Owners of private pools want a clean floor without a hose, a mains lead in the water or an evening with a pole. We need a cordless robot that sweeps and vacuums the floor by itself, is lifted out by one person, and is emptied without tools and without turning it over. It lives in chlorinated water and strong sun, and meets sand, leaves and small stones. It needs no app or remote control.

It charges from our existing 12.6 V, 1.8 A lithium charger, which has a two-pin plug for an M12 panel socket.

We assemble and test in house and have a toolroom. Our suppliers cover machining, sheet metal, casting, plastics and rubber of every usual kind, extrusion, textiles, wire goods, printing and electronics.

| Need | Target or limit |
|---|---|
| Volume | 20,000 a year |
| Factory cost | €120 at most |
| Size, to fit a poolside locker | 450 wide, 400 long, 260 mm high at most |
| Mass, dry | 9 kg at most |
| Pool | up to 50 m² of floor, 2 m deep, 10 to 35 °C |
| Coverage in one cycle | three passes on average, or more |
| Supply and running time | 10.8 V, 65 W, 1.4 h |
| Pumped flow | 9 m³/h or more |
| Filtering | holds back grains of 0.2 mm |
| Dirt held | 2.5 litres or more; 1 kg wet |
| One-hand lift, full of water | 120 N |
| Sealing of electrics | IP68 at 2 m |
| Safety | a 12 mm test finger can't reach the works of its pump or drive |

## Design

**What 65 W has to do**

65 W for 1.4 h is 91 Wh, or 8.4 Ah at 10.8 V. The 12.6 V charger suits three lithium cells in series, so I take twelve 18650 cells of 3 Ah, three by four, giving 12 Ah in a pack of 116 × 68 × 38 mm. The pump gets 47 W and two drive motors get 9 W each.

Three passes over 50 m² in 84 minutes with a 250 mm sweep need 150 / (0.25 × 84) = 7.1 m/min. I gear for 11 m/min, because a robot that finds its own way overlaps its tracks.

**Which way the water goes**

Pumping the dirt through the propeller would put sand and stones into a 1 mm tip gap, so the filter comes first. Water enters a 160 × 30 mm slot in the floor at up to 0.6 m/s, lifts a silicone flap and slows in a basket. It leaves through 180 µm mesh, passes forward over the motor box and goes up through a short duct and a grille. The mesh windows total about 510 cm², so even the whole 10 m³/h would cross them at only 54 mm/s.

A filter emptied from below would mean turning over a wet machine, which the brief rules out. The basket therefore lifts out at the top, under a hinged lid.

The propeller has a 52 mm pitch. At 2,800 rpm without slip it would move 19 m³/h through its 22 cm² ring, so 10 m³/h asks for about half of that. The upward jet leaves at 1.2 m/s and presses the robot down with 2.8 kg/s × 1.2 = 3.4 N.

**Driving wheels and brushes**

The cheapest layout drives the robot by its jet alone and saves both gearmotors. But 3.4 N is little thrust, it would be lost as downforce, and it turns no brush.

A gearmotor on each wheel costs two more motors, four more lip seals and two more bridges, which I won't spend out of €120. It doesn't fit in front either. The brush roller lies 49.5 mm from the front axle, while the radii of roller and motor add up to 68. Outboard of the roller, 130 mm, 85 for the motor and 19 for its nose and seals make 234 a side, and the limit is 225.

So one gearmotor a side sits midway between the axles. Its 27-tooth pinion drives the 96 outer teeth of both wheels, which sets a wheelbase of 184.5 mm. The front wheel also has 88 inner teeth that turn a 22-tooth roller pinion, so the roller turns with the wheel at four times its speed and throws dirt back to the inlet. The robot steers by running its sides at different speeds, with a gyroscope for heading.

I estimate that the robot weighs 12 N under water. With the jet that is 15 N on the tyres, which slip at about 9 N. Each side then needs 4.6 N × 0.081 m = 0.37 N m at the wheels. The roller at 0.3 N m adds 1.2, and 1.57 / 3.56 = 0.44 N m at the pinion. The gearmotor gives 0.6 at 77 rpm.

The bridges limit a stalled side to 5 N m. If one wheel takes it all, the pinion's teeth carry 69 N over 6.8 mm of width, about 20 MPa. The gears are acetal; nylon would swell in the water and bind. That load sits 41 mm beyond the gearhead, and the 8 mm shaft sees about 60 MPa. With both wheels pulling equally, the two tooth forces cancel on the shaft.

**One dry box, three shafts**

Everything electrical except the charging socket and its lead sits in or on one box. The battery lies in a sump, the gearmotors lie end to end above it, and the pump motor's lower end dips into the 60 mm between their ends. Each shaft passes two lip seals with grease between them. A 2.5 mm cord in a 1.9 mm groove is squeezed 24 % under 16 screws, and the water presses the cover on to it.

A switch shaft would need another seal, so the knob turns a magnet over a reed switch instead.

A die-cast box would cool well but need coating against the chlorine. I mould it in glass-filled PBT and deal with the one hot spot. The pump motor loses 12 W into an aluminium plate of 56 cm² under the cover. Through 3.5 mm of plastic that costs about 12 × 0.0035 / (0.25 × 0.0056) = 30 K, and pumped water runs over the other side.

**Materials and tools**

At 20,000 a year nearly every plastic piece earns a mould, and moulding puts bosses, hinge ears and snaps in for nothing. It asks for even walls, mostly 2 to 3.5 mm, draft of 0.6 to 1°, and hollow axles and posts. Shell, deck and lid are ASA for the sun; chassis and side housings are ABS. Tyres and roller sleeves are EPDM. Brackets inside the dry box are stamped from galvanised sheet. Four stainless blocks sawn from square bar, 127 g each, lie low in the chassis so that the robot lands on its wheels.

**Building and mending it**

Battery, gearmotors and their seals go into the box; pump, its seals, board and propeller go on its cover. The leads lie in loops long enough to plug in with the cover held 130 mm above, and then the box is tested with air. It is screwed into the chassis. The rollers go on a centre support and the side housings trap them. Pinions, guards and the shell with its deck follow, then basket and lid, and the wheels last. One jacketed lead joins the charging socket to the box.

A wheel comes off with its snap cover and one screw. A roller sleeve needs the side housing off, and the battery is a workshop job. I accept both.

**Against the brief**

- Volume: the processes suit 20,000 a year, but the cavities for 80,000 tyres and the assembly time have to be worked out.
- Cost: not costed. Two gearmotors for four wheels and two rollers, brushed motors and a moulded box serve it. Pieces, tools and assembly must be costed before release.
- Size: met, 405 × 355 mm and 229 high over the socket cap, a few more over its cord.
- Mass: not shown. I reckon with 8 kg against 9. Battery, motors and trim weights are 2.3 of it; the other pieces have to be summed from their volumes.
- Coverage: met, 11 × 84 × 0.25 = 231 m², or 4.6 passes, which leaves a third of the time for turning.
- Running time: met. With 2.15 Ah cells, 93 Wh / 65 W would be 1.43 h, but a protective diode ends the charge at 4.1 V a cell, and a tenth less charge would leave 1.29 h. The 3 Ah cells give 12 × 0.9 × 10.8 / 65 = 1.8 h, which leaves some for ageing. They cost more and, at 130 Wh, ship under stricter rules.
- Charger: met, with a two-pin M12 socket rated 3 A; a charge takes nearly seven hours.
- Flow: to be tested, about 10 m³/h. The shell's seams have laps but no seals, and I expect a quarter of the flow to bypass the mesh.
- Filtering: missed for the quarter of the flow that goes round the mesh. The seams need soft seals, which may cost some flow. Their section and their seat along each seam have to be worked out, and the force with which they push the lid against its latch. The grip's air vents and the drive shafts' holes stay open, so the flow and what still gets round the mesh are to be tested with the seals in. The mesh holds 0.18 mm; the basket's plain seat on the inlet's rim is to be tested.
- Dirt: met for volume, about 2.7 litres after the inlet's throat is taken off. Lifting 1 kg wet is to be tested.
- Lift: to be tested. Two screws beside the grip take most of it; 60 N on about 90 mm² of thread is 0.7 MPa. The deck's lip, the shell's two front snaps and a jerked lift need the test. At 8 kg, 120 − 78 leaves 42 N, or 4.2 litres, for the water aboard; how much it brings up is still to be calculated. The model has nothing to raise it from 2 m down: it needs a line or a hook.
- IP68 at 2 m, and the pump motor in 35 °C water: to be tested.
- Test finger: to be tested, for its tapered tip. A disc closes the grille's centre, where an 11.3 mm opening would let the tip in about 17 mm, and the pump shaft's turning end lies 12 mm down. Over the hub the disc costs little flow. The test must also try the tip slanted in beside the disc, toward the shaft's end. A 12 mm round passes neither the grille, whose widest opening is 8.5 mm, nor the bars under the duct, which leave less than 10 at their inner edge. The blades lie about 20 mm below the grille's face. Guards cover the drive pinions, and the wheels cover the roller pinions.
- Emptying: met, without tools or turning over.
- Chlorine, sun and sand: life isn't shown. The two springs must change from 304 to 316 stainless. Acetal gears and nitrile seals need a life test in chlorinated, sandy water, and the ABS housings one in the sun.

The seam seals, the 316 springs and the line or hook aren't yet in the model that follows. The seals hold up its release, because they decide your filtering.

design.py (build123d, millimetres) builds the pieces and their assembly, and ends with product, the parts list, where each made piece names the folder of its shop programs. Its other words: bodies: what moves as one, the first standing still; joins: how the copies of a body hold; joints: a tree, each at 0 in the pose drawn; stops: copies that meet at the end of a range; couples: gears, screws, belts and cables; followers: pushed along until they touch; rolls: how it runs on the floor; springs: their two ends; cables: drawn only; order: each copy with the way it comes from, and how far; show: about six seconds of the product at work; along: threaded on before the wire is fixed; limbs: a latch, tab or flap that bends as part of its piece; yearly: how many are made in a year; spec: the ratings, loads, sizes and flows of such a product; drives: what moves each axis; tools: tool points with their payload. Part 1 of 3:

FILE: design.py
"""Cordless pool floor cleaner. x runs across it, y from the front axle to the tail, z up from the floor."""

from functools import cache
from math import acos, asin, atan2, cos, degrees, hypot, radians, sin, tan

from build123d import *


SIDES = (1, -1)
WALL = 2.5
DRAFT = 1
LEAST_DRAFT = 0.6
GAP = 0.4  # between covers
PRESS = 0.08  # interference on the diameter
PIN_PRESS = 0.06
SEAL_PRESS = 0.25
TYRE_STRETCH, SLEEVE_STRETCH = 0.006, 0.04  # they are so much smaller than their seats, and grow 0.4 and 1.2 in outside radius when fitted
LUG = 3  # width and length of the lugs that key bushes and roller caps

# Thread-forming screws ST4.2, ST3.5 and ST2.9: pilot, clearance hole and boss
BIG_PILOT, BIG_HOLE, BIG_BOSS = 3.3, 4.6, 8.6
MID_PILOT, MID_HOLE, MID_BOSS = 2.8, 3.9, 7.4
SMALL_PILOT, SMALL_HOLE, SMALL_BOSS = 2.3, 3.2, 6.4
FILLED = 1.08  # pilots are so much wider in glass-filled plastic

# Gears: one pinion a side drives the outer teeth of both wheels; the front wheel's inner teeth turn the roller
MODULE = 1.5
PRESSURE_ANGLE = 20
BACKLASH = 0.3
WHEEL_TEETH, PINION_TEETH = 96, 27
RING_TEETH, ROLLER_TEETH = 88, 22
GEAR_X, GEAR_WIDTH = 160, 8
PINION_X = (GEAR_X - 0.8, GEAR_X + GEAR_WIDTH - 1.2)
PINION_WEB = 2
WHEELBASE = MODULE * (WHEEL_TEETH + PINION_TEETH)
DRIVE_Y = WHEELBASE / 2
AXLES = (0, WHEELBASE)

# Wheels; their own z starts at the tyre's inner face
AXLE_Z = 81
TYRE_X = 170.5
TYRE_WIDTH = 32
TYRE_BORE = 142
TREAD_RIBS = 60
TREAD_DEPTH = 2.6
TREAD_GROOVE = 6
TYRE_PIPS, TYRE_PIP = 3, (2.5, 76)  # marks in the sidewall: across, and their radius
RIM_D = 148
RIM_WIDTH = 22
RIM_KEYS = 12  # each stands in a closed pocket of the tyre
KEY_WIDTH = 7
KEY_HEIGHT = 1.8
KEY_Z = (6, 11)
HUB_D = 33
HUB_BORE = 28.6
HUB_TOP = 17
CATCH_R = 56
CATCH_Z = 13
HOOK_ANGLE, HOOK_WIDTH = 16, 15
HOOKS = 4
HOOK_BACK = 45  # a cover that is pried up rides over its catches
COVER_KEY, COVER_KEY_Z = 1.6, 13
PRY_NOTCH = (10, 3)
COVER_D = 141
COVER_CROWN = 29
COVER_SHOULDER_R = 64
COVER_SHOULDER_Z = 27.5
PANEL_R = 27
PANEL_END = 61
PANEL_END_WIDTH = 39
FRONT_TURN = -10 * 360 / WHEEL_TEETH
REAR_TURN = FRONT_TURN + 180 / WHEEL_TEETH
STUB_D = 24.6
STUB_SHOULDER_D = 32
BUSH_FLANGE, BUSH_LIP = 1.8, 1.5  # of the wheels' and the housings' bushes
BUSH_PLAY = 0.3

# Rollers; their own z is the distance from the centre plane
ROLLER_R = 50
FIN_SWEEP = 0.7  # as moulded; with sleeve and tyres stretched on, the floor bends each fin by 1.5, which allows for hollows and wear
SLEEVE_R = 36.5
FINS = 28
FIN_ROOT = 1.6
FIN_TIP = 1
ROLLER_X = (5, 130)
SLIT = 1.4
FIRST_TAB = 11
LONG_TABS = 4
ROLLER_FLANGE_D = 77
CORE_D = 67
CORE_BORE = 61.4
CORE_KEYS = 4
JOURNAL_D = 18
JOURNAL_X, JOURNAL_END = 136.1, 151
SQUARE = 9
ROLLER_OFFSET = MODULE * (RING_TEETH - ROLLER_TEETH) / 2
ROLLER_Z = ROLLER_R - FIN_SWEEP
ROLLER_ANGLE = 180 + degrees(asin((AXLE_Z - ROLLER_Z) / ROLLER_OFFSET))
ROLLER_Y = ROLLER_OFFSET * cos(radians(ROLLER_ANGLE))
SUPPORT_THICK = 3.6
SUPPORT_PIN = 10
SUPPORT_SCREWS = (-34, -19)

# Shell
ROOF_START = (0, 227.5)
ROOF_ARCS = ((640, 3, 14), (215, 14, 75))  # radius, slope from, slope to
NOSE_CENTRE, NOSE_R = (223, 32), 299
SHOULDER_X = 136.5
SHOULDER_Z = 226
SIDE_LEAN = 9
CORNER_R = 24
SHOULDER_R = 7
BLEND_R = 12
FENDER_X = 167
FENDER_R = 81
FENDER_SHIFT = 3
FENDER_LIP = 4
FENDER_EDGE_R = 3.2
FENDER_BEND_R = 12
FENDER_END_Z = 141
CHIN_Y = -63.1
CHIN_Z = 117
CHIN_X = 127
CHEEK_X = 149
SKIN_FOOT_Z = 95
DECK_X = 130
DECK_FRONT = 3
DECK_CORNER_R = 24
SEAM_Y = 124
LEDGE, LEDGE_END = 4.5, 205
WINDOW_WIDTH = 12
WINDOW_Z = (144.5, 208.5)
WINDOW_SUNK = 0.9
FRONT_TAB_X = (102, 126)
FRONT_TAB_Y = (-44.2, -42.2)
FRONT_TAB_Z = 101
TAB_EYE = 6
APRON_Y = (-41, -38)
REAR_TAB_Y, REAR_SCREW_Z = (150, 195), 135
REAR_TAB_X = 143.8  # the tabs' inner face
GRIP_SCREW = (68, 13)  # the deck's screw beside the grip
DECK_SCREWS = [(s * x, y) for s in SIDES for x, y in (GRIP_SCREW, (119, 22), (119, 106))]
CUP_RIB_X = (4.2, 5.8)  # from the cup's centre
DECK_BOSS_LENGTH = 13.5

# Deck, lid and latch
PUMP_Y = 85
GRILLE_D = 61
GRILLE_BORE = 54.6
GRILLE_Z = 220
GRILLE_RINGS = (6.5, 18)
GRILLE_SPOKES = 8
BAR = 1.8
BAR_DEPTH = 4
RECESS_FRONT = 44
RECESS_FLOOR_Z = 215.5
RECESS_SLOPE = 8.7
RECESS_HALF = 43
RECESS_SPREAD = 10
RECESS_BANK = 64
GRIP_X = 57
GRIP_Y = (31, 49)
GRIP_FLOOR_Z = 191
GRIP_REACH_Y = 11  # the fingers reach forward to here, under the deck
GRIP_LIP, GRIP_LIP_Z = 4, 219
GRIP_WALL = 2
VENT_Y, VENT_Z = (36, 40), 218
KNOB_AT = (102, 64)
KNOB_SEAT_Z = 220
KNOB_BAR = (20, 6.5, 6.5)
KNOB_SEAT_D = 25
DETENT_R, DETENT, DETENT_FLANK = (8.6, 11), 0.6, 30  # V-ribs under the knob, and their notches at off and on
STEM_D = 7.5
STEM_FLATS = 6
STEM_GRIP = 7
MAGNET = (6, 20, 6)
MAGNET_X = 11
CARRIER_Z = (-10, -54)
CARRIER_WALL = 1.8
KNOB_SPRING, LATCH_SPRING = (14, 1.0), (5.5, 0.6)  # outside and wire
SOCKET_AT = (101, 35)
SOCKET_SEAT_Z = 221
SOCKET_SEAT_D = 23
SOCKET_THREAD = 12
SOCKET_RING = (16, 3.6)
CAP_HEIGHT, CAP_TAB = 7.5, 2
CORD_HOLE_AT = (100, 18)
LATCH_X = 57
LATCH_Y = (126.2, 154)
LATCH_Z = 204.5
LATCH_PIVOT = (129.6, 198)
LATCH_SPRING_Z = 188
LATCH_NOTCH_X = 18
LATCH_RIB_Y = 135
LATCH_TRAVEL = 11
LATCH_BACK_Y = 128.7
LATCH_EAR, LATCH_EAR_Z = 3.4, 189
KEEPER, KEEPER_GRIP = (125.6, 183), 2
KEEPER_SLOPE = 18  # square to the line from the pivot, so that no load opens the latch
KEEPER_PLAY = 0.3
SKIRT_Z = 190
LATCH_PIN, LATCH_REST_Y = 3, 137.5
HINGE = (245, 107)
HINGE_PIN = 4
LID_END_Z = 102
LID_WALL = 2.4
LID_RIBS = (170, 190, 210)

# Side housings
HOUSING_X = 138
HOUSING_STEP_X = 147
HOUSING_RIM_X = 164
HOUSING_WALL = 2.2
HOUSING_FLOOR = 3
DRUM_R = 76.2
DRUM_LIP = 1.4  # the wall over the wheel's teeth
STUB_RIBS = ((45, 90, 135, 180, 270), (0, 50, 100, 210, 270))  # their angles round each axle
GUARD_Z = (51, 111)
GUARD_X = (167.4, 169.4)
GUARD_WIDTH = 40
GUARD_SCREW = 26  # above and below the pinion
STEP_Z = 111
DRUM_SEAMS, DRUM_SEAM = ((0, 180), (1, 147)), 0.6  # fine lines across the drums: which drum and at what angle; their width
HOUSING_SCREWS = ((34, 44), (44, 96), (140, 96), (158, 36), (218, 62))
HOUSING_BOSS_X = 149

# Chassis
FLOOR_Z = 14
CHASSIS_TOP = 110
CHASSIS_WALL = 3.5
HOOD_Z = 105
HOOD_FRONT = -42
HOOD_R = 30
LIP_TIP = (-59.7, 120)
FRONT_WALL_Y = 17
REAR_WALL_Y = 237
REAR_WALL_Z = 120
HEEL = (214, 38)
INLET_X = 80
INLET_Y = (160, 190)
INLET_Z = (11, 40)
DRAIN_X = 108
DRAIN_Y = (150, 178)
DRAIN_PEG_Y = 140
SCRAPER_X = 110
SCRAPER_Y = 195
SCRAPER_SWEEP = 0.5  # its edge meets the floor with the tyres stretched on
SCRAPER_SCREWS = [(x, 205) for x in (-90, 0, 90)]
SCRAPER_POST, SCRAPER_CLAMP_Z = 5.8, 11.8
GUIDE_X, GUIDE_Y, GUIDE_Z = 50, 186, (50, 75)  # ribs that lead the basket onto the inlet: the front pair, the side pair, their ramps
BOX_FEET = [(s * 80, y) for s in SIDES for y in (57, 104)]
WEIGHTS = [(s * 112, y) for s in SIDES for y in (48, 92)]
WEIGHT = 31.75  # 1 1/4 inch square bar
WEIGHT_THICK = 16
WEIGHT_HOLE = 4.5
WEIGHT_Z = 28

# Sealed motor box
BOX_X = 124
BOX_Y = (43, 124.5)
BOX_R = 11
BOX_WALL = 3.5
BOX_Z = (56, 160)
BOX_FOOT_Z = 44
SUMP_X, SUMP_Z = 64.5, 18
SUMP_RIB = 1.5  # keeps the battery out of any water that has crept in
FLANGE = 10
FLANGE_THICK = 4
SCREW_LINE = 6
CORD = 2.5
GROOVE_WIDTH = 3.4
GROOVE_DEPTH = 1.9
GROOVE_LINE = 0.5
COVER_TOP = BOX_Z[1] + BOX_WALL
BOX_SCREWS = [(x, y) for x in (-108, -66, -22, 22, 66, 108) for y in (BOX_Y[0] - SCREW_LINE, BOX_Y[1] + SCREW_LINE)]
BOX_SCREWS += [(s * (BOX_X + SCREW_LINE), y) for s in SIDES for y in (62, 110)]
DRIVE_SEAL, PUMP_SEAL, SEAL_WIDTH = 22, 18, 5  # two lip seals a shaft, with grease between them
SEAT_DEPTH = 2 * SEAL_WIDTH + 0.7
PILOT_PLAY = 0.08  # of a motor's nose in the bore that the seals' core pin also forms
DRIVE_SHAFT = 8
DRIVE_FLATS = 6
DRIVE_HUB_X = 147
DRIVE_SEAT_X = 123
GEARMOTOR_D = 36
GEARMOTOR_LENGTH = 82
GEARMOTOR_X = 114.8
GEARMOTOR_PILOT, GEARMOTOR_NOSE = 20, 8  # the nose holds its outer ball bearing
GEARMOTOR_PCD = 28
PLATE = 1.52  # 16 gauge sheet
BRACKET_Z = AXLE_Z + GEARMOTOR_D / 2  # its flange lies on the gearhead
BRACKET_HALF, BRACKET_NECK = 27, 18.5
BRACKET_FOOT, BRACKET_TOP = 30, 15
BRACKET_SCREW = (20, 23.5)
CRADLE_X, CRADLE_HALF = (86, 88.4), 8.5
PUMP_D = 42  # 775 frame
PUMP_LENGTH = 66
PUMP_PILOT, PUMP_NOSE = 17.5, 4.5
PUMP_SCREW_PITCH = 29
PUMP_SHAFT = 5
DRIVE_PIN = (2, 8)
PUMP_SEAT_Z = 165
PUMP_PLATE, PUMP_PLATE_X, PUMP_PLATE_HALF = 2.28, (-56, 35), 31
PUMP_PLATE_SCREWS = [(x, PUMP_Y + y) for x, y in ((27.5, 0), (-27.5, 0), (-48, 20), (-48, -20))]
DUCT_BORE = 54
DUCT_Z = (181, 205)
DUCT_LUG_R = 39
FINGER_BARS = 16
PROPELLER_Z = (184, 201)
PROPELLER_HUB = 11
BLADES = 3
BLADE_PITCH = 52
BLADE_ANGLE = 90
BATTERY = (116, 68, 38)  # twelve 18650 cells, with the protection board on one end
STRAP_Y = 58
STRAP_X = 70
STRAP_Z = 62.5
STRAP_WIDTH = 12
BOARD_AT = (77, 85)
BOARD_SIZE = (80, 66)
BOARD_R = 4
BOARD_Z = 152
BOARD_THICK = 1.6
BOARD_INSET = 4.5
REED_AT = (BOARD_AT[0] - KNOB_AT[0], KNOB_AT[1] - BOARD_AT[1])  # under the knob's magnet
CONNECTOR_AT, CONNECTOR_THREAD = (-70, 68), 12
LAMP_Z, LAMP_THREAD = 146, 8
SENSOR_AT, VALVE_AT, PORT_THREAD = (-102, 66), (-102, 106), 8

# Filter basket, 2.9 litres
BASKET_X = 121
BASKET_Y = (143, 231)
BASKET_Z = 21
BASKET_WALL = 2
BASKET_FLANGE = 3
BASKET_FIN_X = 110
GASKET_WIDTH, GASKET_THICK = 10, 6
GASKET_GAP = 4.1
THROAT_Z = 42
THROAT_LEAD = 4
THROAT_BARS = 3  # they carry the flap under a full basket of water
HANDLE_D, HANDLE_AT, HANDLE_PILOT = 9.525, (185, 156), 9
MESH = 0.5
FLAP_THICK, INLET_FLAP_THICK = 1, 1.5
PEG, PEG_HOLE = 3.4, 2.6
FLAP_PEGS = [(x, INLET_Y[0] + 0.5) for x in (-66, -22, 22, 66)]
FRONT_PANE = (48, 184)
REAR_PANE = (48, 116)
PANE_X = 106
PANE_LAP = 5
DRAIN_PEGS = [(s * DRAIN_X + x, DRAIN_PEG_Y) for s in SIDES for x in (-13, 13)]

# Sockets on the board, in its own frame: centre, pins, pitch (JST VH and XH)
PLUGS = {"Battery": ((20, 26), 5, 3.96), "Pump": ((22, -26), 2, 3.96), "Left drive": ((-21, 27), 2, 2.5), "Right drive": ((-4, 27), 2, 2.5),
         "Charger": ((8, -27), 2, 2.5), "Lamp": ((-3, -27), 2, 2.5), "Sensor": ((-23, -28), 2, 2.5)}
PLUG_HEIGHT, PLUG_HOLE, HEADER_FLOOR = {3.96: 17, 2.5: 10}, {3.96: 1.7, 2.5: 1.0}, 2
BOARD_HOLES = [(sx * (BOARD_SIZE[0] / 2 - BOARD_INSET), sy * (BOARD_SIZE[1] / 2 - BOARD_INSET)) for sx in SIDES for sy in SIDES]
BRACKET_SCREWS = [(s * (GEARMOTOR_X - BRACKET_SCREW[0]), DRIVE_Y + k * BRACKET_SCREW[1]) for s in SIDES for k in SIDES]
PUMP_FACE_Z = BOX_Z[1] - PUMP_PLATE
DRIVE_PIN_Z = PROPELLER_Z[0] + 1.6
BATTERY_Z, BOX_MIDDLE = SUMP_Z + BOX_WALL + SUMP_RIB, sum(BOX_Y) / 2
DUCT_SCREWS = [(DUCT_LUG_R * cos(radians(a)), PUMP_Y + DUCT_LUG_R * sin(radians(a))) for a in (45, 135, 225, 315)]


def polar(centre, r, angle):
    return centre[0] + r * cos(radians(angle)), centre[1] + r * sin(radians(angle))


def lean(length, angle=DRAFT):
    return abs(length) * tan(radians(angle))


def both(x):
    return -x, x


def grown(span, by):
    return span[0] - by, span[1] + by


class Boss(BasePartObject):
    """A round feature, d across at z0, that narrows by its draft on the way to z1; lead chamfers a bore's mouth or a spigot's end."""

    def __init__(self, d, z0, z1, draft=DRAFT, mode=Mode.ADD, lead=0):
        base = Plane((0, 0, z0), x_dir=(1, 0, 0), z_dir=(0, 0, z1 - z0))
        length = abs(z1 - z0)
        body = Solid.make_cone(d / 2, d / 2 - lean(length, draft), length, base) if draft else Solid.make_cylinder(d / 2, length, base)
        if lead and mode == Mode.SUBTRACT:
            body += Solid.make_cone(d / 2 + lead, d / 2 - lead, 2 * lead, base)
        elif lead:
            body = body.chamfer(lead, None, body.edges().sort_by(Axis(base.origin, base.z_dir))[-1:])
        super().__init__(body, mode=mode)


class Pilot(Boss):
    """The drafted hole for a thread-forming screw, from its mouth to its floor; d across at half depth."""

    def __init__(self, d, mouth, floor):
        super().__init__(d + lean(floor - mouth, LEAST_DRAFT), mouth, floor, LEAST_DRAFT, Mode.SUBTRACT)


class Pad(BasePartObject):
    """A block over the spans x and y at z0, with corner radius r, that narrows by its draft on the way to z1."""

    def __init__(self, x, y, z0, z1, r=0, draft=DRAFT, mode=Mode.ADD):
        block = Solid.make_box(abs(x[1] - x[0]), abs(y[1] - y[0]), abs(z1 - z0), Plane((min(x), min(y), min(z0, z1))))
        if r:
            block = block.fillet(r, block.edges().filter_by(Axis.Z))
        if draft:
            block = block.draft(block.faces().sort_by(Axis.Z)[1:-1], Plane((0, 0, z0), z_dir=(0, 0, z1 - z0)), draft)
        super().__init__(block, mode=mode)


class Turned(BasePartObject):
    """The profile [(r, z), ...] revolved about z, all round or through an angle to each side of x."""

    def __init__(self, *profile, angle=360, mode=Mode.ADD):
        face = Face(Wire.make_polygon([(r, 0, z) for r, z in profile]))
        super().__init__(Solid.revolve(face.rotate(Axis.Z, -angle / 2 % 180 - 180 if angle < 360 else 0), angle, Axis.Z), mode=mode)


class Across(BasePartObject):
    """The side profile [(y, z), ...] extruded from x0 to x1."""

    def __init__(self, x0, x1, *profile, mode=Mode.ADD):
        super().__init__(Solid.extrude(Face(Wire.make_polygon([(x0, y, z) for y, z in profile])), (x1 - x0, 0, 0)), mode=mode)


def gear_face(teeth, addendum=1.0, dedendum=1.25, thinning=BACKLASH / 2):
    """Involute spur teeth, the first one on +x."""
    pitch = MODULE * teeth / 2
    base, tip, root = pitch * cos(radians(PRESSURE_ANGLE)), pitch + addendum * MODULE, pitch - dedendum * MODULE
    involute = lambda r: degrees(tan(acos(base / r)) - acos(base / r))
    half = lambda r: 90 / teeth - degrees(thinning / 2 / pitch) + involute(pitch) - involute(max(r, base))
    start = max(root, base)
    edges = []
    for k in range(teeth):
        at = lambda r, side, tooth=k: polar((0, 0), r, tooth * 360 / teeth + side * half(r))
        for side in SIDES:
            edges.append(Edge.make_three_point_arc(at(start, side), at((start + tip) / 2, side), at(tip, side)))
            if root < start:
                edges.append(Edge.make_line(at(root, side), at(start, side)))
        edges += [Edge.make_line(at(tip, -1), at(tip, 1)), Edge.make_line(at(root, 1), at(root, -1, k + 1))]
    return Face(Wire(edges))


def roof_arcs(depth):
    """Centre, radius and slopes of the arcs that lie at a depth under the roof line."""
    point, arcs = ROOF_START, []
    for r, start, end in ROOF_ARCS:
        centre = polar(point, r, 270 - start)
        point = polar(centre, r, 90 - end)
        arcs.append((centre, r - depth, start if arcs else -start, end))
    return arcs


def roof_z(y, depth=0):
    (cy, cz), r = next(arc[:2] for arc in roof_arcs(depth) if y < polar(arc[0], arc[1], 90 - arc[3])[0])
    return cz + (r**2 - (y - cy) ** 2) ** 0.5


@cache
def under_roof(depth, half=200):
    """All that lies more than a depth under the roof line."""
    with BuildPart() as part:
        with BuildSketch(Plane.YZ):
            with BuildLine():
                arcs = [ThreePointArc(*(polar(c, r, 90 - a) for a in (a0, (a0 + a1) / 2, a1))) for c, r, a0, a1 in roof_arcs(depth)]
                front, tail = arcs[0] @ 0, arcs[-1] @ 1
                Polyline(tail, (tail.X, 0), (-100, 0), (-100, front.Y), front)
            make_face()
        extrude(amount=half, both=True)
    return part.part


@cache
def behind_nose(depth):
    return Plane.YZ * Pos(*NOSE_CENTRE, -200) * Solid.make_cylinder(NOSE_R - depth, 400)


@cache
def skin(depth):
    """The body with its fenders as one solid, at a depth under the outer surface."""
    side = lambda z: SHOULDER_X + (SHOULDER_Z - z) * tan(radians(SIDE_LEAN)) - depth / cos(radians(SIDE_LEAN))
    with BuildPart() as body:
        with BuildSketch(Plane.XZ):
            Polygon((-side(SKIN_FOOT_Z), SKIN_FOOT_Z), (side(SKIN_FOOT_Z), SKIN_FOOT_Z), (side(240), 240), (-side(240), 240), align=None)
        extrude(amount=400, both=True)
        add(under_roof(depth), mode=Mode.INTERSECT)
        add(behind_nose(depth), mode=Mode.INTERSECT)
        upper = [e for e in body.edges() if e.center().Z > SKIN_FOOT_Z + 5]
        fillet([e for e in upper if e.center().Y < 0 and e.center().Z < 200], CORNER_R - depth)
        fillet([e for e in body.edges() if e.center().Z > 220 or e.center().Z > 100 and e.center().Y > 50 and abs(e.center().X) > 100], SHOULDER_R - depth)
    front, rear, r = (FENDER_SHIFT, AXLE_Z), (WHEELBASE, AXLE_Z), FENDER_R - depth
    bend = polar(front, FENDER_R - FENDER_BEND_R, 128)
    with BuildPart() as fenders:
        with BuildSketch(Plane.YZ):
            with BuildLine():
                ThreePointArc(*(polar(front, r, a) for a in (90, 110, 128)))
                knee = ThreePointArc(*(polar(bend, FENDER_BEND_R - depth, a) for a in (128, 150, 174))) @ 1
                Line(polar(front, r, 90), polar(rear, r, 90))
                tail = ThreePointArc(*(polar(rear, r, a) for a in (90, 45, degrees(asin((SKIN_FOOT_Z - AXLE_Z) / r))))) @ 1
                Polyline(knee, (knee.X - lean(knee.Y - SKIN_FOOT_Z, 6), SKIN_FOOT_Z), tail)
            make_face()
        extrude(amount=FENDER_X - depth, both=True)
        fillet([e for e in fenders.edges() if abs(e.center().X) > SHOULDER_X and e.center().Z > 100], FENDER_EDGE_R - depth)
    with BuildPart() as whole:
        add([body.part, fenders.part])
        fillet([e for e in new_edges(body.part, fenders.part, combined=whole.part) if e.center().Z > SKIN_FOOT_Z + 1], BLEND_R + depth)
    return whole.part


@cache
def under_shell():
    """All that lies under the shell's lower edge."""
    with BuildPart() as part:
        with BuildSketch(Plane.XZ.offset(30)) as chin:
            half = [(CHIN_X, CHIN_Z), (CHEEK_X, FENDER_END_Z), (250, FENDER_END_Z), (250, 50)]
            Polygon(*[(-x, z) for x, z in half], *half[::-1], align=None)
            fillet([v for v in chin.vertices() if abs(abs(v.X) - CHIN_X) < 1], 22)
            fillet([v for v in chin.vertices() if abs(abs(v.X) - CHEEK_X) < 1], 4)
        extrude(amount=120)
        Pad(both(250), (-30, 330), 50, FENDER_END_Z, draft=0)
        for s in SIDES:
            with BuildSketch(Plane.YZ.offset(s * (FENDER_X - 8))):
                SlotCenterPoint(((FENDER_SHIFT + WHEELBASE) / 2, AXLE_Z), (WHEELBASE, AXLE_Z), 2 * (FENDER_R - FENDER_LIP))
            extrude(amount=s * (258 - FENDER_X))
    return part.part


def deck_plan(margin, front=DECK_FRONT, rear=330):
    """The plan of deck and lid, grown by a margin; it narrows downward."""
    with BuildPart() as part:
        Pad(both(DECK_X + margin), (DECK_FRONT - margin, 400), 230, 90, DECK_CORNER_R + margin, LEAST_DRAFT)
        Pad(both(200), (front - 10 * (front == DECK_FRONT), rear), 90, 230, draft=0, mode=Mode.INTERSECT)
    return part.part


@cache
def top_form(depth):
    """The solid under deck and lid, with the sunken centre, at a depth under their surface."""
    floor = Plane((0, RECESS_FRONT, RECESS_FLOOR_Z), x_dir=(1, 0, 0), z_dir=(0, sin(radians(RECESS_SLOPE)), cos(radians(RECESS_SLOPE))))
    half = RECESS_HALF + depth * tan(radians(45 - RECESS_BANK / 2))
    with BuildPart() as recess:
        with BuildSketch(floor.offset(-depth)):
            Polygon((-half, -depth), (half, -depth), (half + lean(130, RECESS_SPREAD), 130), (-half - lean(130, RECESS_SPREAD), 130), align=None)
        extrude(amount=20)
        banks = [f for f in recess.faces() if abs(f.normal_at().X) > 0.5]
        draft(banks, floor.offset(-depth), -RECESS_BANK)
    with BuildPart() as part:
        add(under_roof(depth, 150))
        add(recess.part, mode=Mode.SUBTRACT)
        for at, d, z in ((KNOB_AT, KNOB_SEAT_D, KNOB_SEAT_Z), (SOCKET_AT, SOCKET_SEAT_D, SOCKET_SEAT_Z)):
            with Locations(at):
                Boss(d + 1.6 * depth, z - depth, 235, -10, Mode.SUBTRACT)
    return part.part


def grip_form(front, wall=0):
    """The grip's room from its floor up, or with a wall round it."""
    with BuildPart() as part:
        Pad(both(GRIP_X + wall), grown((front, GRIP_Y[1]), wall), GRIP_FLOOR_Z, 235, 4 + wall, -LEAST_DRAFT if wall else LEAST_DRAFT)
    return part.part


def carrier_half(size):
    """Half the magnet carrier's arm at its top, across a size of the magnet."""
    return size / 2 + 0.1 + CARRIER_WALL + lean(CARRIER_Z[0] - CARRIER_Z[1], LEAST_DRAFT)


def lug(inner, outer, z0, way, play=0):
    """A lug on +x that keys one piece in another, or with play its notch."""
    with BuildPart() as part:
        Pad((inner, outer), both(LUG / 2 + play), z0, z0 + way * (LUG + 2 * play))
    return part.part


def detent(play=0):
    """A V-rib on +x that hangs from z = 0, or with play its notch."""
    half = (DETENT + play) / tan(radians(DETENT_FLANK))
    with BuildPart() as part:
        Across(*grown(DETENT_R, 4 * play), (-half, 0), (0, -DETENT - play), (half, 0))
    return part.part


def deck_boss_z(y):
    return round(roof_z(y) - DECK_BOSS_LENGTH, 1)


def window_slot(margin):
    """The slot of the status window, along y."""
    half = WINDOW_WIDTH / 2 + margin
    with BuildPart() as part:
        with Locations(Plane.XZ):
            Pad(both(half), grown(WINDOW_Z, margin), 0, 80, half - 0.01, 0)
    return part.part


def tab_eye(side):
    """The eye in a front tab, along y."""
    with BuildPart() as part:
        Pad([side * x for x in grown(FRONT_TAB_X, -TAB_EYE)], (-100, HOOD_FRONT + 2), HOOD_Z - 0.2, HOOD_Z + CHASSIS_WALL + 0.2, draft=0)
    return part.part


def ledge_plan():
    """How far back the ledge runs."""
    with BuildPart() as part:
        Pad(both(DECK_X + 6), (-30, LEDGE_END - 2), 240, 140)
    return part.part


def make_shell():
    with BuildPart() as ledge:  # deck and lid lie on it
        Pad(both(DECK_X + 8), (-25, LEDGE_END), 240, 150, draft=DRAFT)
        add(under_roof(2 * WALL), mode=Mode.SUBTRACT)
    with BuildPart() as tabs:
        for s in SIDES:
            front, back = FRONT_TAB_Y  # two snap over lugs on the chassis
            Pad([s * x for x in FRONT_TAB_X], (front - 0.7, back + 0.7), 172, FRONT_TAB_Z, draft=LEAST_DRAFT)
            Across(s * (FRONT_TAB_X[0] - 2), s * (FRONT_TAB_X[1] + 2), (front + 0.6, FRONT_TAB_Z), (back + 0.2, HOOD_Z - 1.5), (back + 0.2, FRONT_TAB_Z),
                   mode=Mode.SUBTRACT)
            add(tab_eye(s), mode=Mode.SUBTRACT)
            # a skirt laps the side housing, and a rib carries the chassis's apron on to it: the pump draws little water here
            Pad((s * (HOUSING_STEP_X - 2.1), s * (HOUSING_STEP_X + 0.1)), (APRON_Y[0] + 1, 245), 172, FENDER_END_Z, draft=LEAST_DRAFT)
            Pad((s * (HOUSING_X - 0.2), s * (HOUSING_STEP_X + 0.1)), grown(APRON_Y, -0.1), 172, STEP_Z + 3.4, draft=LEAST_DRAFT)
            for y in REAR_TAB_Y:  # four are clamped between side housing and chassis
                Pad((s * (REAR_TAB_X - 0.35), s * (HOUSING_STEP_X + 0.1)), (y - 9, y + 9), 172, REAR_SCREW_Z - 7, draft=LEAST_DRAFT)
                with Locations(Plane.YZ * Pos(y, REAR_SCREW_Z)):
                    Boss(BIG_HOLE, s * DECK_X, s * FENDER_X, 0, Mode.SUBTRACT)
        for x, y in DECK_SCREWS:  # cups for the deck's bosses
            with Locations((x, y)):
                Boss(BIG_BOSS + 5, deck_boss_z(y) - WALL, roof_z(y) + 3, -DRAFT)
        x, y = GRIP_SCREW  # the robot hangs on the cups beside the grip: two ribs tie each to the ledge and the nose
        with Locations((x, y), (-x, y)):
            for s in SIDES:
                Pad([s * at for at in CUP_RIB_X], (-35, -3), roof_z(y), deck_boss_z(y) - WALL + 0.5, draft=LEAST_DRAFT)
    with BuildPart() as room:
        add([skin(WALL), under_shell()])
        add(ledge.part, mode=Mode.SUBTRACT)
        add(deck_plan(-LEDGE))
        add(tabs.part, mode=Mode.SUBTRACT)
    with BuildPart() as rebate:
        add(deck_plan(GAP))
        with BuildPart(mode=Mode.SUBTRACT):
            add(under_roof(WALL))
            add(ledge_plan(), mode=Mode.INTERSECT)
    with BuildPart() as shell:
        add(skin(0))
        add(room.part, mode=Mode.SUBTRACT)
        add(rebate.part, mode=Mode.SUBTRACT)
        Pad(both(CHEEK_X), (CHIN_Y - 5, CHIN_Y), CHIN_Z - 5, CHIN_Z + 10, draft=0, mode=Mode.SUBTRACT)  # a land on the parting line
        add(window_slot(0), mode=Mode.SUBTRACT)
        chamfer([e for e in shell.edges(Select.NEW) if hypot(e.center().Y - NOSE_CENTRE[0], e.center().Z - NOSE_CENTRE[1]) > NOSE_R - 0.3], WINDOW_SUNK)
        for x, y in DECK_SCREWS:
            with Locations((x, y)):
                Boss(BIG_BOSS + 0.4, deck_boss_z(y), 235, -DRAFT, Mode.SUBTRACT)
                Boss(BIG_HOLE, deck_boss_z(y) - WALL, 235, 0, Mode.SUBTRACT)
    return shell.part


def make_window():
    with BuildPart() as pane:
        add(window_slot(-0.15))
        add(behind_nose(WINDOW_SUNK), mode=Mode.INTERSECT)
        with BuildPart():  # flange behind the nose
            add(window_slot(4))
            add(behind_nose(WALL), mode=Mode.INTERSECT)
        add(behind_nose(WALL + 1.6), mode=Mode.SUBTRACT)
    return pane.part


def catch_band(half):
    """The width of the keeper; it narrows downward."""
    with BuildPart() as part:
        Pad(both(half), grown(LATCH_Y, 30), LATCH_Z, KEEPER[1] - 6, draft=LEAST_DRAFT)
    return part.part


def make_deck():
    pump = (0, PUMP_Y)
    with BuildPart() as under:
        add(grip_form(GRIP_REACH_Y, GRIP_WALL))
        add(grip_form(GRIP_REACH_Y), mode=Mode.SUBTRACT)
        Pad(both(GRIP_X + 5), VENT_Y, GRIP_FLOOR_Z, 235, draft=LEAST_DRAFT, mode=Mode.SUBTRACT)  # the air under the deck leaves here, so that it sinks
        for x, y in DECK_SCREWS:
            with Locations((x, y)):
                Boss(BIG_BOSS - 0.4, deck_boss_z(y), 235, -DRAFT)
        with Locations(pump):  # the duct enters this collar
            Boss(DUCT_BORE + 9, DUCT_Z[1] - 5, 225, -DRAFT)
        with Locations(KNOB_AT):  # bearing of the knob, and two ribs that stop its arm end-on
            Boss(11, KNOB_SEAT_Z + CARRIER_Z[0] + 1, KNOB_SEAT_Z, -DRAFT)
            face = -carrier_half(MAGNET[1]) - lean(6, LEAST_DRAFT)
            across, along = (MAGNET_X + 1, MAGNET_X + 2.6), (face - 10, face)
            for x, y in ((across, along), (along, across)):
                Pad(x, y, KNOB_SEAT_Z + CARRIER_Z[0] - 6, 235, draft=-LEAST_DRAFT)
        Pad(both(DECK_X - 8), (SEAM_Y - GAP - 2.2, SEAM_Y - GAP), 212, SKIRT_Z, draft=LEAST_DRAFT)  # stiffens the rear edge
        add(top_form(WALL / 2), mode=Mode.INTERSECT)
    with BuildPart() as lip:  # the fingers bend round it and lie under the deck
        edge = GRIP_Y[0] + lean(GRIP_LIP_Z - GRIP_FLOOR_Z, LEAST_DRAFT) - 0.1
        Pad(both(GRIP_X + 1), (edge - GRIP_LIP, edge), GRIP_LIP_Z, roof_z(edge, 1), draft=-LEAST_DRAFT)
        fillet(lip.faces().sort_by(Axis.Z)[0].edges().filter_by(Axis.X), GRIP_LIP / 2 - 0.2)
    with BuildPart() as keeper:  # the hook slides down its upright face and catches under it
        (tip, low), front, rear = KEEPER, SEAM_Y - GAP - 1.8, SEAM_Y - GAP / 2
        Across(-14, 14, (front, low + lean(tip - front, KEEPER_SLOPE)), (tip, low), (tip - 0.3, low + 8), (rear + 0.2, low + 12), (rear, 201),
               (front - 0.2, 201))
        add(catch_band(13), mode=Mode.INTERSECT)
    with BuildPart() as deck:
        add(top_form(0))
        add(deck_plan(0, rear=SEAM_Y - GAP / 2), mode=Mode.INTERSECT)
        add(top_form(WALL), mode=Mode.SUBTRACT)
        add([under.part, keeper.part])
        add(grip_form(GRIP_Y[0]), mode=Mode.SUBTRACT)
        add(lip.part)
        with Locations(pump):
            Boss(GRILLE_D, GRILLE_Z, DUCT_Z[1] - 2, -DRAFT)
            fillet(deck.faces().filter_by(Plane.XY).filter_by_position(Axis.Z, GRILLE_Z - 0.1, GRILLE_Z + 0.1).sort_by(SortBy.AREA)[-1].edges(), 1.2)
            Boss(GRILLE_BORE, GRILLE_Z - BAR_DEPTH, GRILLE_Z, -DRAFT, Mode.SUBTRACT)
            Boss(GRILLE_BORE, GRILLE_Z - BAR_DEPTH, DUCT_Z[1], -DRAFT, Mode.SUBTRACT)
            Turned((0, DUCT_Z[1] + 0.5), (DUCT_BORE / 2 + 2.5, DUCT_Z[1] + 0.5), (DUCT_BORE / 2 + 2.6, DUCT_Z[1] - 4), (DUCT_BORE / 2 + 3.3, DUCT_Z[1] - 5),
                   (0, DUCT_Z[1] - 5), mode=Mode.SUBTRACT)
            low, slim = GRILLE_Z - BAR_DEPTH, lean(BAR_DEPTH)
            for r in GRILLE_RINGS:
                Turned((r - BAR / 2, low), (r + BAR / 2, low), (r + BAR / 2 - slim, GRILLE_Z), (r - BAR / 2 + slim, GRILLE_Z))
            Boss(2 * GRILLE_RINGS[0], low, low + BAR)  # keeps fingers from the end of the pump's shaft
            with PolarLocations(0, GRILLE_SPOKES):
                Pad((GRILLE_RINGS[0], GRILLE_BORE / 2 + 1), both(BAR / 2), low, GRILLE_Z)
        for x, y in DECK_SCREWS:
            with Locations((x, y)):
                Pilot(BIG_PILOT, deck_boss_z(y), roof_z(y) - 2)
        with Locations(KNOB_AT):
            Boss(STEM_D + 0.25, KNOB_SEAT_Z, KNOB_SEAT_Z + CARRIER_Z[0], -LEAST_DRAFT, Mode.SUBTRACT)
            with Locations((0, 0, KNOB_SEAT_Z)), PolarLocations(0, 4):
                add(detent(0.05), mode=Mode.SUBTRACT)
        with Locations(SOCKET_AT):  # for an M12 panel socket
            Boss(SOCKET_THREAD + 0.3, SOCKET_SEAT_Z, SOCKET_SEAT_Z - WALL, 0, Mode.SUBTRACT)
        with Locations(CORD_HOLE_AT):
            Boss(2, 220, 230, 0, Mode.SUBTRACT)
    return deck.part


def make_grip_floor():
    with BuildPart() as floor:
        Pad(both(GRIP_X + GRIP_WALL), grown((GRIP_REACH_Y, GRIP_Y[1]), GRIP_WALL), 0, -GRIP_WALL, 4 + GRIP_WALL)
        for inset, slope, mode in ((0.2, 5, Mode.ADD), (1.8, -5, Mode.SUBTRACT)):  # a tongue locates it for welding
            Pad(both(GRIP_X - inset), grown((GRIP_REACH_Y, GRIP_Y[1]), -inset), 0, 2, 4 - inset, slope, mode)
        for s in SIDES:  # these close the vents but for their tops, so that the pump draws little water there
            Pad((s * (GRIP_X - 0.5), s * (GRIP_X + GRIP_WALL - 0.2)), grown(VENT_Y, -0.15), 0, VENT_Z - GRIP_FLOOR_Z, draft=LEAST_DRAFT)
    return floor.part


def make_lid():
    with BuildPart() as under:
        for s in SIDES:
            Pad((s * LATCH_NOTCH_X, s * (LATCH_NOTCH_X + 4)), (SEAM_Y + 0.4, LATCH_RIB_Y + 2.2), 204, LATCH_PIVOT[1] - 4.5, draft=LEAST_DRAFT)  # latch ear
            Pad((s * (DECK_X - 5.9), s * (DECK_X - 1.6)), (LEDGE_END + 2, HINGE[0] + 15), 166, LID_END_Z, draft=LEAST_DRAFT)  # hinge ear, running out as a rib
        ear = HINGE[0] - 6
        Across(-DECK_X, DECK_X, (LEDGE_END, LID_END_Z), (ear, LID_END_Z), (ear - 0.3, REAR_WALL_Z + 1.5), (ear - 14, 137), (LEDGE_END, 166), mode=Mode.SUBTRACT)
        foot = LATCH_SPRING_Z - 3.2  # the spring's rib is bevelled to swing past the basket
        Pad(both(LATCH_NOTCH_X + 2), (LATCH_RIB_Y - 0.2, LATCH_RIB_Y + 2.2), 204, foot, draft=LEAST_DRAFT)
        Across(*both(LATCH_NOTCH_X + 3), (LATCH_RIB_Y + 0.9, foot), (LATCH_RIB_Y + 3, foot), (LATCH_RIB_Y + 3, foot + 4), mode=Mode.SUBTRACT)
        Pad(both(DECK_X - 3), (REAR_WALL_Y + 0.25, REAR_WALL_Y + 2.25), 136, REAR_WALL_Z - 4, draft=LEAST_DRAFT)  # laps the chassis, so the pump draws little water here
        for y in LID_RIBS:  # inside the gasket
            Pad(both(BASKET_X - 8), (y - 0.8, y + 0.8), roof_z(y), roof_z(y) - 10, draft=LEAST_DRAFT)
        add(top_form(WALL / 2), mode=Mode.INTERSECT)
    with BuildPart() as lid:
        add(top_form(0))
        add(deck_plan(0, front=SEAM_Y + GAP / 2), mode=Mode.INTERSECT)
        add(top_form(LID_WALL), mode=Mode.SUBTRACT)
        add(under.part)
        split(bisect_by=Plane.XY.offset(LID_END_Z))
        Pad(both(LATCH_NOTCH_X), (SEAM_Y - 2, LATCH_RIB_Y), LATCH_PIVOT[1], 215, draft=-DRAFT, mode=Mode.SUBTRACT)
        with Locations(Plane.XZ * Pos(0, LATCH_SPRING_Z)):  # guides the spring and stops the hook
            Boss(3.4, -LATCH_RIB_Y - 1, -LATCH_BACK_Y - lean(LATCH_PIVOT[1] - LATCH_SPRING_Z + 1.2, LATCH_TRAVEL), 3)
        with Locations(Plane.YZ * Pos(*LATCH_PIVOT)):
            Boss(LATCH_PIN - PIN_PRESS, -30, 30, 0, Mode.SUBTRACT)
        with Locations(Plane.YZ * Pos(*HINGE)):
            for s in SIDES:
                Boss(HINGE_PIN + 0.3, s * (DECK_X - 8), s * (DECK_X + 1), 0, Mode.SUBTRACT)
    return lid.part


def make_hook():
    """A rib of the latch pushes on the back of its nose to open it; the keeper can push it aside while the latch stays at rest."""
    front, (y, z), hub, nose = LATCH_Y[0], LATCH_PIVOT, LATCH_PIN / 2 + 1.7, LATCH_Z - GAP
    tip, low, half = KEEPER[0] - KEEPER_GRIP, KEEPER[1] - 6, LATCH_NOTCH_X - LATCH_EAR - 0.3
    face = lambda at: KEEPER[1] - KEEPER_PLAY + (KEEPER[0] - at) * tan(radians(KEEPER_SLOPE))
    with BuildPart() as hook:
        with BuildSketch(Plane.YZ):
            with BuildLine():
                arc = CenterArc((y, z), hub, -90, 150)
                Polyline(arc @ 1, (y, z + hub + 0.8), (y, nose), (front, nose), (front, face(front)), (tip, face(tip)), (tip, face(tip) - 1.2), (front - 0.6, low),
                         (LATCH_BACK_Y - 2, low), (LATCH_BACK_Y, low + 4), (LATCH_BACK_Y, z - hub - 1), arc @ 0)
            make_face()
        extrude(amount=half, both=True, taper=LEAST_DRAFT)
        with Locations(Plane.YZ * Pos(y, z)):
            for s in SIDES:
                Boss(LATCH_PIN + 0.35, s * half, 0, LEAST_DRAFT, Mode.SUBTRACT)
    return hook.part


def make_latch():
    (front, rear), pivot_y = LATCH_Y, LATCH_PIVOT[0]
    with BuildPart() as latch:
        with BuildSketch(Plane.XY.offset(LATCH_Z)) as plan:
            with BuildLine():
                ThreePointArc((-LATCH_X, front + 3), (0, rear), (LATCH_X, front + 3))
                Polyline((-LATCH_X, front + 3), (-LATCH_X, front), (LATCH_X, front), (LATCH_X, front + 3))
            make_face()
            fillet([v for v in plan.vertices() if v.Y < front + 1], 2.5)
        extrude(amount=2.8)
        fillet(latch.faces().sort_by(Axis.Z)[-1].edges(), 1.8)
        # the rib that works the hook, a bar that rests on the lid and closes its notch, and the pivot ears, whose ends stop on the lid's rib
        Pad(both(LATCH_NOTCH_X - 1), (pivot_y, pivot_y + 1.8), LATCH_Z, LATCH_Z - 1.8, draft=0)
        Pad(both(LATCH_NOTCH_X + 4), (LATCH_REST_Y, LATCH_REST_Y + 2), LATCH_Z, RECESS_FLOOR_Z - lean(LATCH_REST_Y - RECESS_FRONT, RECESS_SLOPE))
        for s in SIDES:
            Pad((s * (LATCH_NOTCH_X - LATCH_EAR), s * (LATCH_NOTCH_X - 0.3)), (front, pivot_y + 3.8), LATCH_Z, LATCH_EAR_Z, draft=LEAST_DRAFT)
            with Locations(Plane.YZ * Pos(*LATCH_PIVOT)):
                Boss(LATCH_PIN + 0.2, s * 13, s * 20, 0, Mode.SUBTRACT)
    return latch.part


def rim_key():
    """It holds the tyre against turning and against sliding off; the tyre is stretched over its ramp."""
    rim, top, (low, high) = RIM_D / 2, RIM_D / 2 + KEY_HEIGHT, KEY_Z
    with BuildPart() as key:
        Pad((rim - 2.5, top), both(KEY_WIDTH / 2), low, high)
        chamfer(key.faces().sort_by(Axis.Z)[-1].edges().sort_by(Axis.X)[-1], KEY_HEIGHT - 0.3)
    return key.part


def make_tyre():
    groove_r = (TREAD_GROOVE**2 / 4 + TREAD_DEPTH**2) / (2 * TREAD_DEPTH)
    seat = RIM_D / 2 * (1 - TYRE_STRETCH)
    with BuildPart() as tyre:
        Turned((seat, 0), (AXLE_Z, 0), (AXLE_Z, TYRE_WIDTH), (TYRE_BORE / 2 + 0.8, TYRE_WIDTH), (TYRE_BORE / 2, TYRE_WIDTH - 6), (TYRE_BORE / 2, RIM_WIDTH),
               (seat - 0.15, RIM_WIDTH))
        with PolarLocations(AXLE_Z - TREAD_DEPTH + groove_r, TREAD_RIBS):
            Boss(2 * groove_r, 0, TYRE_WIDTH, 0, Mode.SUBTRACT)
        with PolarLocations(0, RIM_KEYS, 180 / RIM_KEYS):
            add(rim_key(), mode=Mode.SUBTRACT)
        with PolarLocations(TYRE_PIP[1], TYRE_PIPS, 90 + 180 / TREAD_RIBS):
            Boss(TYRE_PIP[0], TYRE_WIDTH, TYRE_WIDTH - 1, 10, Mode.SUBTRACT)
    return tyre.part


def cover_dome(depth):
    r = (COVER_SHOULDER_R**2 + (COVER_CROWN - COVER_SHOULDER_Z) ** 2) / (2 * (COVER_CROWN - COVER_SHOULDER_Z))
    with BuildPart() as dome:
        with BuildSketch(Plane.XZ):
            with BuildLine():
                shoulder = (COVER_SHOULDER_R - depth / 4, COVER_SHOULDER_Z - depth)
                RadiusArc((0, COVER_CROWN - depth), shoulder, r)
                Polyline(shoulder, (COVER_D / 2 - depth - 0.1, RIM_WIDTH + 2.8 - depth * 0.65), (COVER_D / 2 - depth, RIM_WIDTH), (0, RIM_WIDTH),
                         (0, COVER_CROWN - depth))
            make_face()
        revolve(axis=Axis.Z)
    return dome.part

def make_wheel_cover():
    flank = degrees(acos(PANEL_R / hypot(PANEL_END, PANEL_END_WIDTH / 2)) + atan2(PANEL_END_WIDTH / 2, PANEL_END))
    with BuildPart() as seam:  # the line round the teardrop panel
        with BuildSketch(Plane.XY.offset(RIM_WIDTH)):
            for grow, mode in ((0.55, Mode.ADD), (-0.55, Mode.SUBTRACT)):
                with BuildLine():
                    arc = CenterArc((0, 0), PANEL_R + grow, flank, 360 - 2 * flank)
                    Polyline(arc @ 0, (PANEL_END, PANEL_END_WIDTH / 2 + grow), (PANEL_END, -PANEL_END_WIDTH / 2 - grow), arc @ 1)
                make_face(mode=mode)
        extrude(amount=10)
        add(cover_dome(0.8), mode=Mode.SUBTRACT)
    with BuildPart() as hook:  # it snaps under a catch of the wheel
        tip, back, root, ramp = CATCH_R - 0.3, CATCH_R - 2.7, COVER_SHOULDER_Z - 1.2, 1 / tan(radians(HOOK_BACK))
        Turned((back - 0.3, root), (tip + 0.2, root), (tip + 0.1, CATCH_Z + 5), (tip - 0.9, CATCH_Z + 5), (tip - 0.9, CATCH_Z + 0.15 * ramp),
               (tip, CATCH_Z - 0.75 * ramp), (tip - 0.05, CATCH_Z - 1.5), (tip - 1.2, CATCH_Z - 4.5), (back, CATCH_Z - 4.5), angle=2 * HOOK_ANGLE)
        Pad((0, COVER_D), both(HOOK_WIDTH / 2), root, 0, draft=LEAST_DRAFT, mode=Mode.INTERSECT)
    with BuildPart() as cover:
        add(cover_dome(0))
        add(seam.part, mode=Mode.SUBTRACT)
        add(cover_dome(WALL), mode=Mode.SUBTRACT)
        Pad((COVER_D / 2 - PRY_NOTCH[1], COVER_D), both(PRY_NOTCH[0] / 2), RIM_WIDTH, COVER_CROWN, draft=-3, mode=Mode.SUBTRACT)
        with PolarLocations(0, HOOKS, 180 / HOOKS):  # keys that enter the catch ring's slots only with the hooks in line
            Pad((CATCH_R - 3, CATCH_R + 6), both(COVER_KEY / 2), COVER_SHOULDER_Z - 1.2, COVER_KEY_Z, draft=LEAST_DRAFT)
        with PolarLocations(0, HOOKS):
            add(hook.part)
    return cover.part


def make_wheel():
    low, web = GEAR_X - TYRE_X, GEAR_X + GEAR_WIDTH - TYRE_X
    rim, ring = RIM_D / 2, CATCH_R + WALL
    with BuildPart() as teeth:
        extrude(Plane.XY.offset(low) * gear_face(WHEEL_TEETH), GEAR_WIDTH, dir=(0, 0, 1))
        extrude(Plane.XY.offset(low) * gear_face(RING_TEETH, 1.25, 0.95, -BACKLASH / 2), GEAR_WIDTH, dir=(0, 0, 1), mode=Mode.SUBTRACT)
    with BuildPart() as wheel:
        # web, rim, catch ring, hub and spokes
        slim, wall = lean(RIM_WIDTH, LEAST_DRAFT), rim - 3.6
        Turned((0, web), (rim - lean(KEY_Z[0] - web, LEAST_DRAFT), web), (rim, KEY_Z[0]), (rim - slim, RIM_WIDTH - 1), (rim - 1, RIM_WIDTH), (wall + slim, RIM_WIDTH),
               (wall, 0), (0, 0))
        Turned((CATCH_R, 0), (ring, 0), (ring - slim, CATCH_Z + 4.5), (CATCH_R + slim, CATCH_Z + 4.5))
        Turned((0, low), (HUB_D / 2 + 0.2, low), (HUB_D / 2 + 0.4, web), (HUB_D / 2 + 0.4, 0), (HUB_D / 2, HUB_TOP), (0, HUB_TOP))
        with PolarLocations(0, 2 * HOOKS, 180 / HOOKS / 2):
            Pad((HUB_D / 2 - 1, rim - 2), both(1), 0, CATCH_Z, draft=LEAST_DRAFT)
        with PolarLocations(0, RIM_KEYS, 180 / RIM_KEYS):
            add(rim_key())
        with PolarLocations(0, HOOKS, 180 / HOOKS):  # slots for the cover's keys
            Pad((CATCH_R - 1, ring + 1), both(COVER_KEY / 2 + 0.05), COVER_KEY_Z - 0.5, CATCH_Z + 5, draft=-4, mode=Mode.SUBTRACT)
        with PolarLocations(0, HOOKS):
            Turned((HUB_D / 2 + 10, web), (CATCH_R, web), (CATCH_R, 0), (HUB_D / 2 + 10, 0), angle=34, mode=Mode.SUBTRACT)
            Turned((CATCH_R + 1, 0), (CATCH_R, 0), (CATCH_R - 0.15, CATCH_Z), (CATCH_R - 1, CATCH_Z), (CATCH_R - 0.95, CATCH_Z + 1),
                   (CATCH_R + slim, CATCH_Z + 4.5), (CATCH_R + 1, CATCH_Z + 4.5),
                   angle=HOOK_ANGLE)
        Boss(HUB_BORE, low, HUB_TOP, LEAST_DRAFT, Mode.SUBTRACT, lead=0.5)
        add(lug(HUB_BORE / 2 - 1, HUB_D / 2 + 1, low, 1, 0.1), mode=Mode.SUBTRACT)
        add(teeth.part)
    return wheel.part


def make_roller_sleeve():
    inner, outer = ROLLER_X
    tab = (outer - inner - FIRST_TAB) / LONG_TABS
    with BuildPart() as sleeve:
        with BuildSketch(Plane.XY.offset(inner)):
            Circle(SLEEVE_R)
            tip = (ROLLER_R**2 - FIN_TIP**2 / 4) ** 0.5
            with PolarLocations(0, FINS):
                Polygon((SLEEVE_R - 1, -FIN_ROOT / 2), (tip, -FIN_TIP / 2), (tip, FIN_TIP / 2), (SLEEVE_R - 1, FIN_ROOT / 2), align=None)
        extrude(amount=outer - inner)
        with Locations(*[(0, 0, inner + FIRST_TAB + k * tab) for k in range(LONG_TABS)]):
            Turned((SLEEVE_R + 2, -SLIT / 2), (ROLLER_R + 1, -SLIT / 2), (ROLLER_R + 1, SLIT / 2), (SLEEVE_R + 2, SLIT / 2), mode=Mode.SUBTRACT)
        Boss(CORE_D * (1 - SLEEVE_STRETCH), outer, inner, LEAST_DRAFT, Mode.SUBTRACT)
        with PolarLocations(0, CORE_KEYS):
            Pad((CORE_D / 2 - 3, CORE_D / 2 + 1.2), both(2), outer, outer - 60, draft=LEAST_DRAFT, mode=Mode.SUBTRACT)
    return sleeve.part


def housing_form(depth, draft=DRAFT):
    """Both drums and the pinion's room between them as one solid, at a depth under their surface."""
    base, mouth = HOUSING_X + depth * HOUSING_FLOOR / HOUSING_WALL, HOUSING_RIM_X + depth
    with BuildPart() as form:
        with Locations(Plane.YZ):
            with Locations(*[(y, AXLE_Z) for y in AXLES]):
                Boss(2 * (DRUM_R - depth), mouth, base, draft)
            Pad(AXLES, grown(GUARD_Z, -depth), mouth, base, draft=draft)
        with BuildSketch(Plane.XZ):
            Polygon((HOUSING_X - 1, STEP_Z + 0.5 - depth), (HOUSING_STEP_X + depth, STEP_Z + 3 - depth), (HOUSING_STEP_X + depth, 170), (HOUSING_X - 1, 170),
                    align=None)
        extrude(amount=300, both=True, mode=Mode.SUBTRACT)
    return form.part


def waist(x0, x1):
    """The outline of the web between the drums."""
    with BuildPart() as part:
        with Locations(Plane.YZ):
            Pad(grown(AXLES, -20), (STEP_Z - 1, AXLE_Z + DRUM_R - 0.4), x0, x1, draft=0)
    return part.part


@cache
def make_side_housing():
    floor = HOUSING_X + HOUSING_FLOOR
    shoulder, stub_end = GEAR_X - BUSH_FLANGE - 0.2, TYRE_X + HUB_TOP + 0.3
    with BuildPart() as tail_rib:  # closes the gap beside the lid
        centre, r = roof_arcs(0)[-1][:2]
        with Locations(Plane.YZ):
            with Locations(centre):
                Boss(2 * r, HOUSING_STEP_X + 1, DECK_X - 0.6, LEAST_DRAFT)
                Boss(2 * (r - WALL), HOUSING_STEP_X + 1, DECK_X - 0.6, -LEAST_DRAFT, Mode.SUBTRACT)
            Pad((200, 280), (HINGE[1], FENDER_END_Z - GAP), HOUSING_STEP_X + 1, DECK_X - 0.6, mode=Mode.INTERSECT)
            with Locations(HINGE):
                Boss(13, HOUSING_STEP_X + 1, DECK_X - 1.2)
            Pad((REAR_WALL_Y + 0.2, REAR_WALL_Y + 2.6), (HINGE[1], roof_z(REAR_WALL_Y + 1.4, WALL / 2) - 0.8), HOUSING_STEP_X + 1, DECK_X - 0.6, draft=LEAST_DRAFT)
    with BuildPart() as ribs:  # they carry the stub axles
        for y, angles in zip(AXLES, STUB_RIBS):
            with Locations(*[Plane.YZ * Pos(y, AXLE_Z) * Rot(0, 0, angle) for angle in angles]):
                Pad((STUB_SHOULDER_D / 2 - 1, DRUM_R), both(1), floor, GEAR_X - 5)
        add(housing_form(HOUSING_WALL / 2), mode=Mode.INTERSECT)
    with BuildPart() as flanks:  # beside the web the draft runs the other way
        add(housing_form(0, -LEAST_DRAFT))
        add(waist(HOUSING_STEP_X, HOUSING_RIM_X), mode=Mode.INTERSECT)
    with BuildPart() as housing:
        add([housing_form(0), waist(HOUSING_STEP_X, HOUSING_STEP_X + HOUSING_WALL), flanks.part, tail_rib.part])
        add(housing_form(HOUSING_WALL), mode=Mode.SUBTRACT)
        add(ribs.part)
        for drum, angle in DRUM_SEAMS:
            with Locations(Plane.YZ * Pos(AXLES[drum], AXLE_Z) * Rot(0, 0, angle)):
                Pad((DRUM_R - 0.5, DRUM_R + 1), both(DRUM_SEAM / 2), HOUSING_RIM_X, HOUSING_X, draft=0, mode=Mode.SUBTRACT)
        with Locations(Plane.YZ):
            with Locations(*[(y, AXLE_Z) for y in AXLES]):
                Boss(2 * (DRUM_R - DRUM_LIP), HOUSING_RIM_X, GEAR_X - 1.5, mode=Mode.SUBTRACT)
                Boss(STUB_SHOULDER_D, shoulder, floor, -DRAFT)
                Boss(STUB_D, shoulder, stub_end, LEAST_DRAFT, lead=0.6)
                Turned((0, HOUSING_X), (STUB_SHOULDER_D / 2 - 2, HOUSING_X), (STUB_SHOULDER_D / 2 - WALL, shoulder - WALL),
                       (STUB_D / 2 - WALL, shoulder - WALL),
                       (STUB_D / 2 - 2.9, stub_end - WALL), (BIG_BOSS / 2, stub_end - WALL), (BIG_BOSS / 2 - 0.3, stub_end - 15), (0, stub_end - 15),
                       mode=Mode.SUBTRACT)
                Pilot(BIG_PILOT, stub_end, stub_end - 13)
                with Locations((7, 0)):  # takes the retainer's peg
                    Boss(3.2, stub_end, stub_end - WALL, 0, Mode.SUBTRACT)
            with Locations(*HOUSING_SCREWS):
                Boss(BIG_BOSS + 5, HOUSING_BOSS_X + WALL, floor, -DRAFT)
                Boss(BIG_BOSS, HOUSING_BOSS_X, HOUSING_X, -1.5, Mode.SUBTRACT)
                Boss(BIG_HOLE, HOUSING_BOSS_X, HOUSING_RIM_X, 0, Mode.SUBTRACT)
            with Locations(*[(y, REAR_SCREW_Z) for y in REAR_TAB_Y]):
                Boss(BIG_BOSS + 2, HOUSING_STEP_X + 1, HOUSING_STEP_X - 0.25)
                Boss(BIG_HOLE, HOUSING_STEP_X - 1, HOUSING_STEP_X + 4, 0, Mode.SUBTRACT)
            with Locations((ROLLER_Y, ROLLER_Z)):
                Boss(JOURNAL_D + 10, JOURNAL_END - 2, floor, -DRAFT)
                Boss(JOURNAL_D + 4, HOUSING_X, JOURNAL_END - 2, LEAST_DRAFT, Mode.SUBTRACT, lead=0.5)
                add(lug(JOURNAL_D / 2, JOURNAL_D / 2 + 3.8, HOUSING_X, 1, 0.1), mode=Mode.SUBTRACT)
            with Locations((DRIVE_Y, AXLE_Z)):  # the drive shaft passes clear: it runs in its gearhead alone
                Boss(DRIVE_SHAFT + 2, HOUSING_X, floor, 0, Mode.SUBTRACT, lead=0.5)
            with Locations(*[(DRIVE_Y, AXLE_Z + s * GUARD_SCREW) for s in SIDES]):
                Boss(SMALL_BOSS, GUARD_X[0], floor, -LEAST_DRAFT)
                Pilot(SMALL_PILOT, GUARD_X[0], GUARD_X[0] - 10)
                Boss(3.6, HOUSING_X, GUARD_X[0] - 10, LEAST_DRAFT, Mode.SUBTRACT)
            with Locations(HINGE):
                Boss(9, HOUSING_X + 1, HOUSING_STEP_X + 1)
                Boss(HINGE_PIN - PIN_PRESS, HOUSING_STEP_X + 1, DECK_X - 2, 0, Mode.SUBTRACT, lead=0.4)
    return housing.part


def make_side_housing_mirrored():
    with BuildPart() as housing:
        add(mirror(make_side_housing(), Plane.YZ, mode=Mode.PRIVATE))
    return housing.part


def make_pinion_guard():
    """It keeps fingers out of the gears between the wheels; its own z starts at its inner face."""
    thick = GUARD_X[1] - GUARD_X[0]
    with BuildPart() as guard:
        with BuildSketch() as plan:
            Rectangle(GUARD_WIDTH, GUARD_Z[1] - GUARD_Z[0])
            with Locations(*[(s * DRIVE_Y, 0) for s in SIDES]):
                Circle(DRUM_R, mode=Mode.SUBTRACT)
            fillet(plan.vertices(), 2)
        extrude(amount=thick)
        Boss(14, thick, thick + 2, 10)
        Boss(10.4, 0, 2, 10, Mode.SUBTRACT)
        with Locations(*[(0, s * GUARD_SCREW) for s in SIDES]):
            Boss(SMALL_HOLE, 0, thick, 0, Mode.SUBTRACT)
    return guard.part
